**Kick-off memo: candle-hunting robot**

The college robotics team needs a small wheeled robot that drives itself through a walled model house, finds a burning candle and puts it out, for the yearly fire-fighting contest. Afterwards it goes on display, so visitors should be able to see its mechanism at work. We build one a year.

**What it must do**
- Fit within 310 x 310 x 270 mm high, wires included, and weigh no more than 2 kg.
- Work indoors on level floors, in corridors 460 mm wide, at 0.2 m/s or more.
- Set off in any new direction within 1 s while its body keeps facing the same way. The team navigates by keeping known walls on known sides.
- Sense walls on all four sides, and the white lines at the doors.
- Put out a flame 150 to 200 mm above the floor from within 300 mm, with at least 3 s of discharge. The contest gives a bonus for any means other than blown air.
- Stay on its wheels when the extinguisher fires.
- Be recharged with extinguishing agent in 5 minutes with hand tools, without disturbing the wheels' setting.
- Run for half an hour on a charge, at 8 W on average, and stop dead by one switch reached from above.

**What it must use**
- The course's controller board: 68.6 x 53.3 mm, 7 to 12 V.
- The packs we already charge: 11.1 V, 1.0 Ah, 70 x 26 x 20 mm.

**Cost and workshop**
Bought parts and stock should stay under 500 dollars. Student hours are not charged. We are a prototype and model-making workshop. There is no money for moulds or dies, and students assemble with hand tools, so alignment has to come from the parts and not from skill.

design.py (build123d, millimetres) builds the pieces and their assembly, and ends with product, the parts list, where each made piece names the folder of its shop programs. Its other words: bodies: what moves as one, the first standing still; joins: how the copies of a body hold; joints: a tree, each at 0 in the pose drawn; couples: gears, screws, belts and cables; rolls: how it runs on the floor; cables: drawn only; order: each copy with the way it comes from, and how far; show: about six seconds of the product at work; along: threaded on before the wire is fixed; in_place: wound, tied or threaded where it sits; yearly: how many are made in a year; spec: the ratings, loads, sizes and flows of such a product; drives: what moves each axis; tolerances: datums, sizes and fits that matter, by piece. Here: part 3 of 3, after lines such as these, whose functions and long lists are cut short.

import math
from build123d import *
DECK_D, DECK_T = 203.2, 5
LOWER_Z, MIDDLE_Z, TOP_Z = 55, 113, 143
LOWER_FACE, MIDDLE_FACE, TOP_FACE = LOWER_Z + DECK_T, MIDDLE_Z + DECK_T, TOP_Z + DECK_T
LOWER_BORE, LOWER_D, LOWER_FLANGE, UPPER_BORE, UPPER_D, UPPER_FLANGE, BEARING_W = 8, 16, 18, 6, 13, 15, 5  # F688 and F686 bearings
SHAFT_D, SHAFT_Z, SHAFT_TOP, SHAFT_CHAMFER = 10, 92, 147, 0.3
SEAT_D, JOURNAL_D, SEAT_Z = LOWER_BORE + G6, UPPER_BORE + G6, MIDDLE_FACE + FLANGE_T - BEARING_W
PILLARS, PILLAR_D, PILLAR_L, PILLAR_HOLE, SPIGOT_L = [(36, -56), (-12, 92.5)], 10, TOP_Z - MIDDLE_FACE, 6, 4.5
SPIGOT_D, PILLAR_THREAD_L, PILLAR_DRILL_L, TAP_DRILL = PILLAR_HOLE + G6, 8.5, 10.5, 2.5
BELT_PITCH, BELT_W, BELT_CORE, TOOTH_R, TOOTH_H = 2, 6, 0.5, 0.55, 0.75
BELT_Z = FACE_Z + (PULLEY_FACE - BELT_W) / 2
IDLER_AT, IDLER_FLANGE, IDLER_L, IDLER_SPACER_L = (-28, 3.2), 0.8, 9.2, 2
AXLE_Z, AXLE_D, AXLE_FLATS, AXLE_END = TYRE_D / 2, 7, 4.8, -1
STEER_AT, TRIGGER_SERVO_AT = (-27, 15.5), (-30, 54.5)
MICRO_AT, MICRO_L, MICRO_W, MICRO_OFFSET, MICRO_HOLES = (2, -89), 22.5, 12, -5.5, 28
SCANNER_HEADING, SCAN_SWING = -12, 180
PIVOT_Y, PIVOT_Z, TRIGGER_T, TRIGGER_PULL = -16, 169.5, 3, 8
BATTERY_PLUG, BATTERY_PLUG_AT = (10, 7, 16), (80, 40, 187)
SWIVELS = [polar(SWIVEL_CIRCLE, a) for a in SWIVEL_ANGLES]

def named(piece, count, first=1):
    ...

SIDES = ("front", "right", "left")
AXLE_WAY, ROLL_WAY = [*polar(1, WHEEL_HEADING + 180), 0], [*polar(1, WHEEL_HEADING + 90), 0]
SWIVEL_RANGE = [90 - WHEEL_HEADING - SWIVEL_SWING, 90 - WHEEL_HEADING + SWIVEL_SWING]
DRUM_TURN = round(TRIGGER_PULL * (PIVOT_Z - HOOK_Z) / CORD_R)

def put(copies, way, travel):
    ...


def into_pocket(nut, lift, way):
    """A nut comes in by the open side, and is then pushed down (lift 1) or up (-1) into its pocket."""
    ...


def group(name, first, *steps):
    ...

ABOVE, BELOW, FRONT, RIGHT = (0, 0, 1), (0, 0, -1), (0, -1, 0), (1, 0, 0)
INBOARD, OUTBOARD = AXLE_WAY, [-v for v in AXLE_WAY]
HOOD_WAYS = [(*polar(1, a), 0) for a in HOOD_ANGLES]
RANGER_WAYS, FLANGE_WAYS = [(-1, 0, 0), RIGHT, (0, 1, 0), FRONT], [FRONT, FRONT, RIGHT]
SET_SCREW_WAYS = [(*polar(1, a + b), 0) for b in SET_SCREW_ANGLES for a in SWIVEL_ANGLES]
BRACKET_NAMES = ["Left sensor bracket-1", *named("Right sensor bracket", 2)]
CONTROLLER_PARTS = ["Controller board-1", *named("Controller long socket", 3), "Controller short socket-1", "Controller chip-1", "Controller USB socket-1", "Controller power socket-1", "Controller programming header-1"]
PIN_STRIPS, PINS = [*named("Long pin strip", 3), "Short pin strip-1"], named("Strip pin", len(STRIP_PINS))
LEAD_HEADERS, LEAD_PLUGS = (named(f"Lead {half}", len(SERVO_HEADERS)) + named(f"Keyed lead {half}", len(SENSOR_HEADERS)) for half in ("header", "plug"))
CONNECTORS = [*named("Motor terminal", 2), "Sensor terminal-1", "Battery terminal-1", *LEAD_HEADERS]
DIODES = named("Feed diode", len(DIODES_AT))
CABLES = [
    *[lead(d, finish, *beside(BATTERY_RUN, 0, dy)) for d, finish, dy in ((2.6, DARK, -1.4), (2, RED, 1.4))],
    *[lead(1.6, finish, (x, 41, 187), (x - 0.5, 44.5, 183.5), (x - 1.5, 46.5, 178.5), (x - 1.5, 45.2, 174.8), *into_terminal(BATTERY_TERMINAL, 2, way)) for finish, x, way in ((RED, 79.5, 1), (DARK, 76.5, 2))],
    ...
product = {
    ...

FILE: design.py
    "joins": [
        *[[f"{a}-{k}", f"{b}-{k}", how] for k in (1, 2, 3) for a, b, how in (("Lower bearing inner ring", "Swivel shaft", "glue"), ("Tyre", "Wheel", "press"), ("Cable tie", "Motor carrier", "tie"))],
        *[[nut, holder, "press"] for nut, holder in zip(named("Hood nut", 8) + named("Bracket nut", 6), 2 * named("Sensor hood", 4) + 2 * BRACKET_NAMES)],
        *[[f"Phototransistor-{k}", f"Sensor hood-{k}", "glue"] for k in (1, 2, 3, 4)],
        ["Rubber strip-1", "Top deck-1", "glue"], ["Shield bumper-1", "Controller USB socket-1", "glue"], ["Shield bumper-2", "Controller power socket-1", "glue"],
        *[[stud, "Top deck-1", "glue"] for stud in named("Angle screw", 2)],  # set in epoxy in their tapped holes, so that they stand as studs
        ["Battery strap-1", "Battery-1", "tie"], ["Battery strap-1", "Top deck-1", "tie"],  # closed by hook and loop
        *[[part, "Motor shield-1", "solder"] for part in PINS + CONNECTORS + DIODES],
        # Pins and plugs are gripped by spring contacts and pull off by hand
        *[[name, CONTROLLER_PARTS[1 + k // 8], "press"] for k, name in enumerate(PINS)],
        *[[*pair, "press"] for pair in zip(LEAD_PLUGS, LEAD_HEADERS)],
    ],
    "joints": [
        {"name": "steer", "type": "hinge", "on": "frame", "moves": "steering pulley", "at": [*STEER_AT, TOP_Z], "axis": [0, 0, -1], "range": SWIVEL_RANGE},
        {"name": "idler", "type": "hinge", "on": "frame", "moves": "idler", "at": [*IDLER_AT, BELT_Z + BELT_W / 2], "axis": [0, 0, 1]},
        *[{"name": f"{side} swivel", "type": "hinge", "on": "frame", "moves": f"{side} swivel", "at": [*s, SEAT_Z + BEARING_W / 2], "axis": [0, 0, 1], "range": SWIVEL_RANGE} for side, s in zip(SIDES, SWIVELS)],
        *[{"name": f"{side} wheel", "type": "hinge", "on": f"{side} swivel", "moves": f"{side} wheel", "at": [*s, AXLE_Z], "axis": AXLE_WAY} for side, s in zip(SIDES, SWIVELS)],
        {"name": "scan", "type": "hinge", "on": "frame", "moves": "scanner", "at": [*MICRO_AT, TOP_FACE], "axis": [0, 0, 1], "range": [0, SCAN_SWING]},
        {"name": "drum", "type": "hinge", "on": "frame", "moves": "drum", "at": [*TRIGGER_SERVO_AT, TOP_Z], "axis": [0, 0, 1], "range": [0, DRUM_TURN]},
        {"name": "trigger", "type": "hinge", "on": "frame", "moves": "trigger", "at": [0, PIVOT_Y, PIVOT_Z], "axis": [1, 0, 0], "range": [0, TRIGGER_PULL]},
    ],
    "couples": [
        # The belt isn't crossed: the servo's pulley runs on its outer face, which also reverses the turn
        *[{"follows": f"{side} swivel", "drive": "steer", "between": [f"Swivel pulley-{k}", "Servo pulley-1"], "belt": "Belt-1", "crossed": True} for k, side in enumerate(SIDES, 1)],
        {"follows": "idler", "drive": "steer", "between": ["Idler-1", "Servo pulley-1"], "belt": "Belt-1", "crossed": True},
        {"follows": "trigger", "drive": "drum", "ratio": TRIGGER_PULL / DRUM_TURN, "cable": True},  # the cord only pulls; the valve's spring returns the trigger
    ],
    "drives": [
        {"joint": "steer", "by": ["Servo case-1", "Servo output-1"], "rated": 0.12, "peak": 0.36, "speed": 315},
        *[{"joint": f"{side} wheel", "by": [f"Gearmotor case-{k}", f"Gearmotor output-{k}"], "rated": 0.09, "peak": 0.37, "speed": 468} for k, side in enumerate(SIDES, 1)],
        {"joint": "scan", "by": ["Micro servo case-1", "Micro servo output-1"], "rated": 0.05, "peak": 0.16, "speed": 600},
        {"joint": "drum", "by": ["Servo case-2", "Servo output-2"], "rated": 0.12, "peak": 0.36, "speed": 315},
    ],
    "rolls": {"along": ROLL_WAY, "wheels": [[f"{side} wheel", f"Tyre-{k}"] for k, side in enumerate(SIDES, 1)]},
    "tolerances": {
        "Swivel shaft": {"general": "ISO 2768-mK", "datums": [[(SHAFT_D + SEAT_D) / 4, 0, SEAT_Z], [SEAT_D / 2, 0, SEAT_Z + BEARING_W / 2]],
                         "features": [{"at": [d / 2, 0, z], "size": "js6", "ra": 0.8} for d, z in ((SEAT_D, SEAT_Z + BEARING_W / 2), (JOURNAL_D, TOP_Z))]},
        "Deck pillar": {"general": "ISO 2768-mK", "features": [{"at": [SPIGOT_D / 2, 0, end * (PILLAR_L + SPIGOT_L) / 2], "size": "js7"} for end in (-1, 1)]},
        "together": [["Middle deck", "Top deck"]],  # pillar holes and bearing seats of both decks come from one jig
    },
    "cables": CABLES,
    "order": [
        {"put": ["Middle deck-1"]},
        *[step for k in (1, 2, 3) for step in (
            group(f"shaft {k}", f"Swivel shaft-{k}", put([f"Lower bearing inner ring-{k}", f"Lower bearing outer ring-{k}"], ABOVE, 40)), put(f"@shaft {k}", ABOVE, 40))],
        put(named("Bearing plate", 3), ABOVE, 35),
        put(named("Plate washer", 9), ABOVE, 10), put(named("Plate screw", 9), ABOVE, 20), put(named("Plate washer", 9, 10), BELOW, 10), put(named("Plate nut", 9), BELOW, 10),
        *[step for k, way in enumerate(HOOD_WAYS, 1) for step in (
            group(f"hood {k}", f"Sensor hood-{k}", into_pocket(f"Hood nut-{k}", 1, way), into_pocket(f"Hood nut-{k + 4}", -1, way), put(f"Phototransistor-{k}", [-v for v in way], 12)),
            put(f"@hood {k}", ABOVE, 30))],
        put(named("Hood washer", 4), BELOW, 10), put(named("Hood screw", 4), BELOW, 20),
        put(named("Deck pillar", 2), ABOVE, 10), put(named("Pillar washer", 2), BELOW, 10), put(named("Pillar screw", 2), BELOW, 12),
        group("idler", "Idler slide-1", put("Idler spacer-1", ABOVE, 10), put(["Idler-1", "Idler inner rings-1"], ABOVE, 10), put("Idler washer-1", ABOVE, 10), put("Idler screw-1", ABOVE, 20)),
        put("@idler", ABOVE, 25),
        *[step for k in (1, 2, 3) for step in (
            put(f"Pulley spacer-{k}", ABOVE, 30), put(f"Swivel pulley-{k}", ABOVE, 25), put(f"Shim-{k}", ABOVE, 10),
            put([f"Upper bearing inner ring-{k}", f"Upper bearing outer ring-{k}"], ABOVE, 10))],
        *[step for k, (name, way, open_side) in enumerate(zip(BRACKET_NAMES, RANGER_WAYS, FLANGE_WAYS), 1) for step in (
            group(f"bracket {k}", name, into_pocket(f"Bracket nut-{k}", -1, open_side), into_pocket(f"Bracket nut-{k + 3}", 1, open_side),
                  put([f"Range sensor-{k}", f"Range sensor plug-{k}"], way, 15), put(named("Sensor screw", 2, 2 * k - 1), way, 20)),
            put(f"@bracket {k}", BELOW, 60))],
        group("bracket 4", "Front sensor bracket-1", put(["Range sensor-4", "Range sensor plug-4"], FRONT, 15), put(named("Sensor screw", 2, 7), FRONT, 20)),
        put("@bracket 4", BELOW, 60),
        put(named("Bracket washer", 8), ABOVE, 10), put(named("Bracket screw", 3), ABOVE, 20), put(named("Bracket tapping screw", 5), ABOVE, 20),
        # With the top deck still off, the post is stood loose in its hole, and the endless belt is laid slack round the five wheels
        put("Pulley post-1", ABOVE, 15), put("Servo pulley-1", ABOVE, 15), {"put": ["Belt-1"], "in_place": "wound"},
        group("top deck", "Top deck-1",
              put("Rubber strip-1", ABOVE, 10),
              put(named("Angle washer", 2), BELOW, 10), put(named("Angle screw", 2), BELOW, 15),
              put("Battery fence-1", ABOVE, 10), put(named("Fence screw", 2), ABOVE, 20), put(named("Fence washer", 2), BELOW, 10), put(named("Fence nut", 2), BELOW, 10),
              put(named("Servo case", 2) + named("Servo output", 2), ABOVE, 20), put(named("Servo case screw", 8), ABOVE, 15),  # these come fitted
              put(named("Servo screw", 8), ABOVE, 45), put(named("Servo washer", 8), BELOW, 10), put(named("Servo nut", 8), BELOW, 10),
              put("Cord drum-1", BELOW, 10), put("Drum screw-1", BELOW, 20),
              put(["Micro servo case-1", "Micro servo output-1"], BELOW, 20), put(named("Micro servo screw", 2), ABOVE, 15), put(named("Micro servo nut", 2), BELOW, 20),
              put("Main switch-1", BELOW, 25), put("Switch nut-1", ABOVE, 20)),
        # The pillars enter first and lead the deck onto the three bearings, and the servo's spline into its pulley
        put("@top deck", ABOVE, 40),
        put(named("Pillar washer", 2, 3), ABOVE, 10), put(named("Pillar screw", 2, 3), ABOVE, 12),
        put(named("Hood washer", 4, 5), ABOVE, 10), put(named("Hood screw", 4, 5), ABOVE, 20),
        # The servo has centred the post, and each shaft has both bearings: now the post's nut is tightened, and then the idler is drawn out and clamped
        put("Pulley post washer-1", BELOW, 10), put("Pulley post nut-1", BELOW, 10),
        put(named("Slide washer", 2), BELOW, 10), put(named("Slide screw", 2), BELOW, 15),
        *[step for k in (1, 2, 3) for step in (
            group(f"wheel {k}", f"Wheel-{k}", put(f"Tyre-{k}", OUTBOARD, 15)),
            group(f"module {k}", f"Motor carrier-{k}",
                  {"put": [f"Gearmotor case-{k}", f"Gearmotor can-{k}", f"Gearmotor output-{k}"], "path": [[2.5 * v for v in OUTBOARD], [0, 0, -75]]},
                  put(named("Motor screw", 2, 2 * k - 1), OUTBOARD, 30), put(named("Motor lock nut", 2, 2 * k - 1), INBOARD, 10),
                  {"put": [f"Cable tie-{k}"], "in_place": "tied"}, put(f"@wheel {k}", OUTBOARD, 20), put(f"Wheel screw-{k}", OUTBOARD, 12)),
            put(f"@module {k}", BELOW, 30),
            put(f"Cross spring washer-{k}", OUTBOARD, 12), put(f"Cross screw-{k}", OUTBOARD, 20))],
        # The wheels are pinned parallel for this, and the servo stands at their heading
        *[put(name, way, 10) for name, way in zip(named("Set screw", 6), SET_SCREW_WAYS)],
        group("lower deck", "Lower deck-1", put("Line sensor post-1", BELOW, 10), put("Post washer-1", ABOVE, 10), put("Post screw-1", ABOVE, 20),
              put("Line sensor-1", BELOW, 10), put("Skid spacer-1", BELOW, 10), put("Line sensor screw-1", BELOW, 15)),
        put("@lower deck", BELOW, 70),
        put(named("Bracket washer", 6, 9), BELOW, 10), put(["Long bracket screw-1", *named("Bracket screw", 2, 4)], BELOW, 25), put(named("Bracket tapping screw", 3, 6), BELOW, 20),
        group("scanner", "Servo horn-1", put("Flame scanner-1", ABOVE, 10), put("Scanner screw-1", ABOVE, 10), put("Scanner nut-1", BELOW, 10)),
        put("@scanner", ABOVE, 10), put("Horn screw-1", ABOVE, 14),
        put(named("Board spacer", 3), ABOVE, 10), put(CONTROLLER_PARTS, ABOVE, 20), put(["Long board screw-1", *named("Board screw", 2)], ABOVE, 30), put(named("Shield bumper", 2), ABOVE, 10),
        group("shield", "Motor shield-1", put(PIN_STRIPS + PINS, BELOW, 10), put(CONNECTORS + DIODES, ABOVE, 10)),
        put("@shield", ABOVE, 20), put(LEAD_PLUGS, ABOVE, 15),
        put("Battery-1", ABOVE, 30), {"put": ["Battery strap-1"], "in_place": "tied"}, put("Battery plug-1", ABOVE, 20),
        # The nozzle goes in with PTFE tape on its thread; the cartridge is screwed in and pierced in the hand
        group("extinguisher", ["Inflator head-1", "Inflator trigger-1"], put("Nozzle-1", FRONT, 20), put("Trigger arm-1", BELOW, 25), put("Trigger screw-1", FRONT, 10),
              put("Left inflator angle-1", (-1, 0, 0), 10), put("Right inflator angle-1", RIGHT, 10),
              put(named("Inflator spring washer", 2), RIGHT, 10), put(named("Inflator screw", 2), RIGHT, 35), put("Gas cartridge-1", BELOW, 40)),
        put("@extinguisher", ABOVE, 135), put(named("Angle nut", 2), ABOVE, 10),
    ],
    "show": [
        {"move": {"roll": -160}, "seconds": 1.2},
        {"move": {"scan": 170}, "seconds": 0.8},
        {"move": {"scan": 90 - SCANNER_HEADING, "steer": 130}, "seconds": 1},
        {"move": {"steer": -40}, "seconds": 1},
        {"move": {"drum": DRUM_TURN}, "seconds": 0.5},
        {"move": {"drum": 0, "scan": 0, "steer": 0}, "seconds": 0.7},
        {"move": {"roll": 0}, "seconds": 1.2},
    ],
    "spec": {
        "grams": 1400,
        "size": [DECK_D, DECK_D, BATTERY_PLUG_AT[2] + BATTERY_PLUG[2]],
        "volts": 11.1, "watts": 8, "run_hours": 0.5,
        "work": [{"drive": "drum", "by": "motor", "out": "trigger", "travel": TRIGGER_PULL, "newtons": 360, "rated": 120}],
    },
}
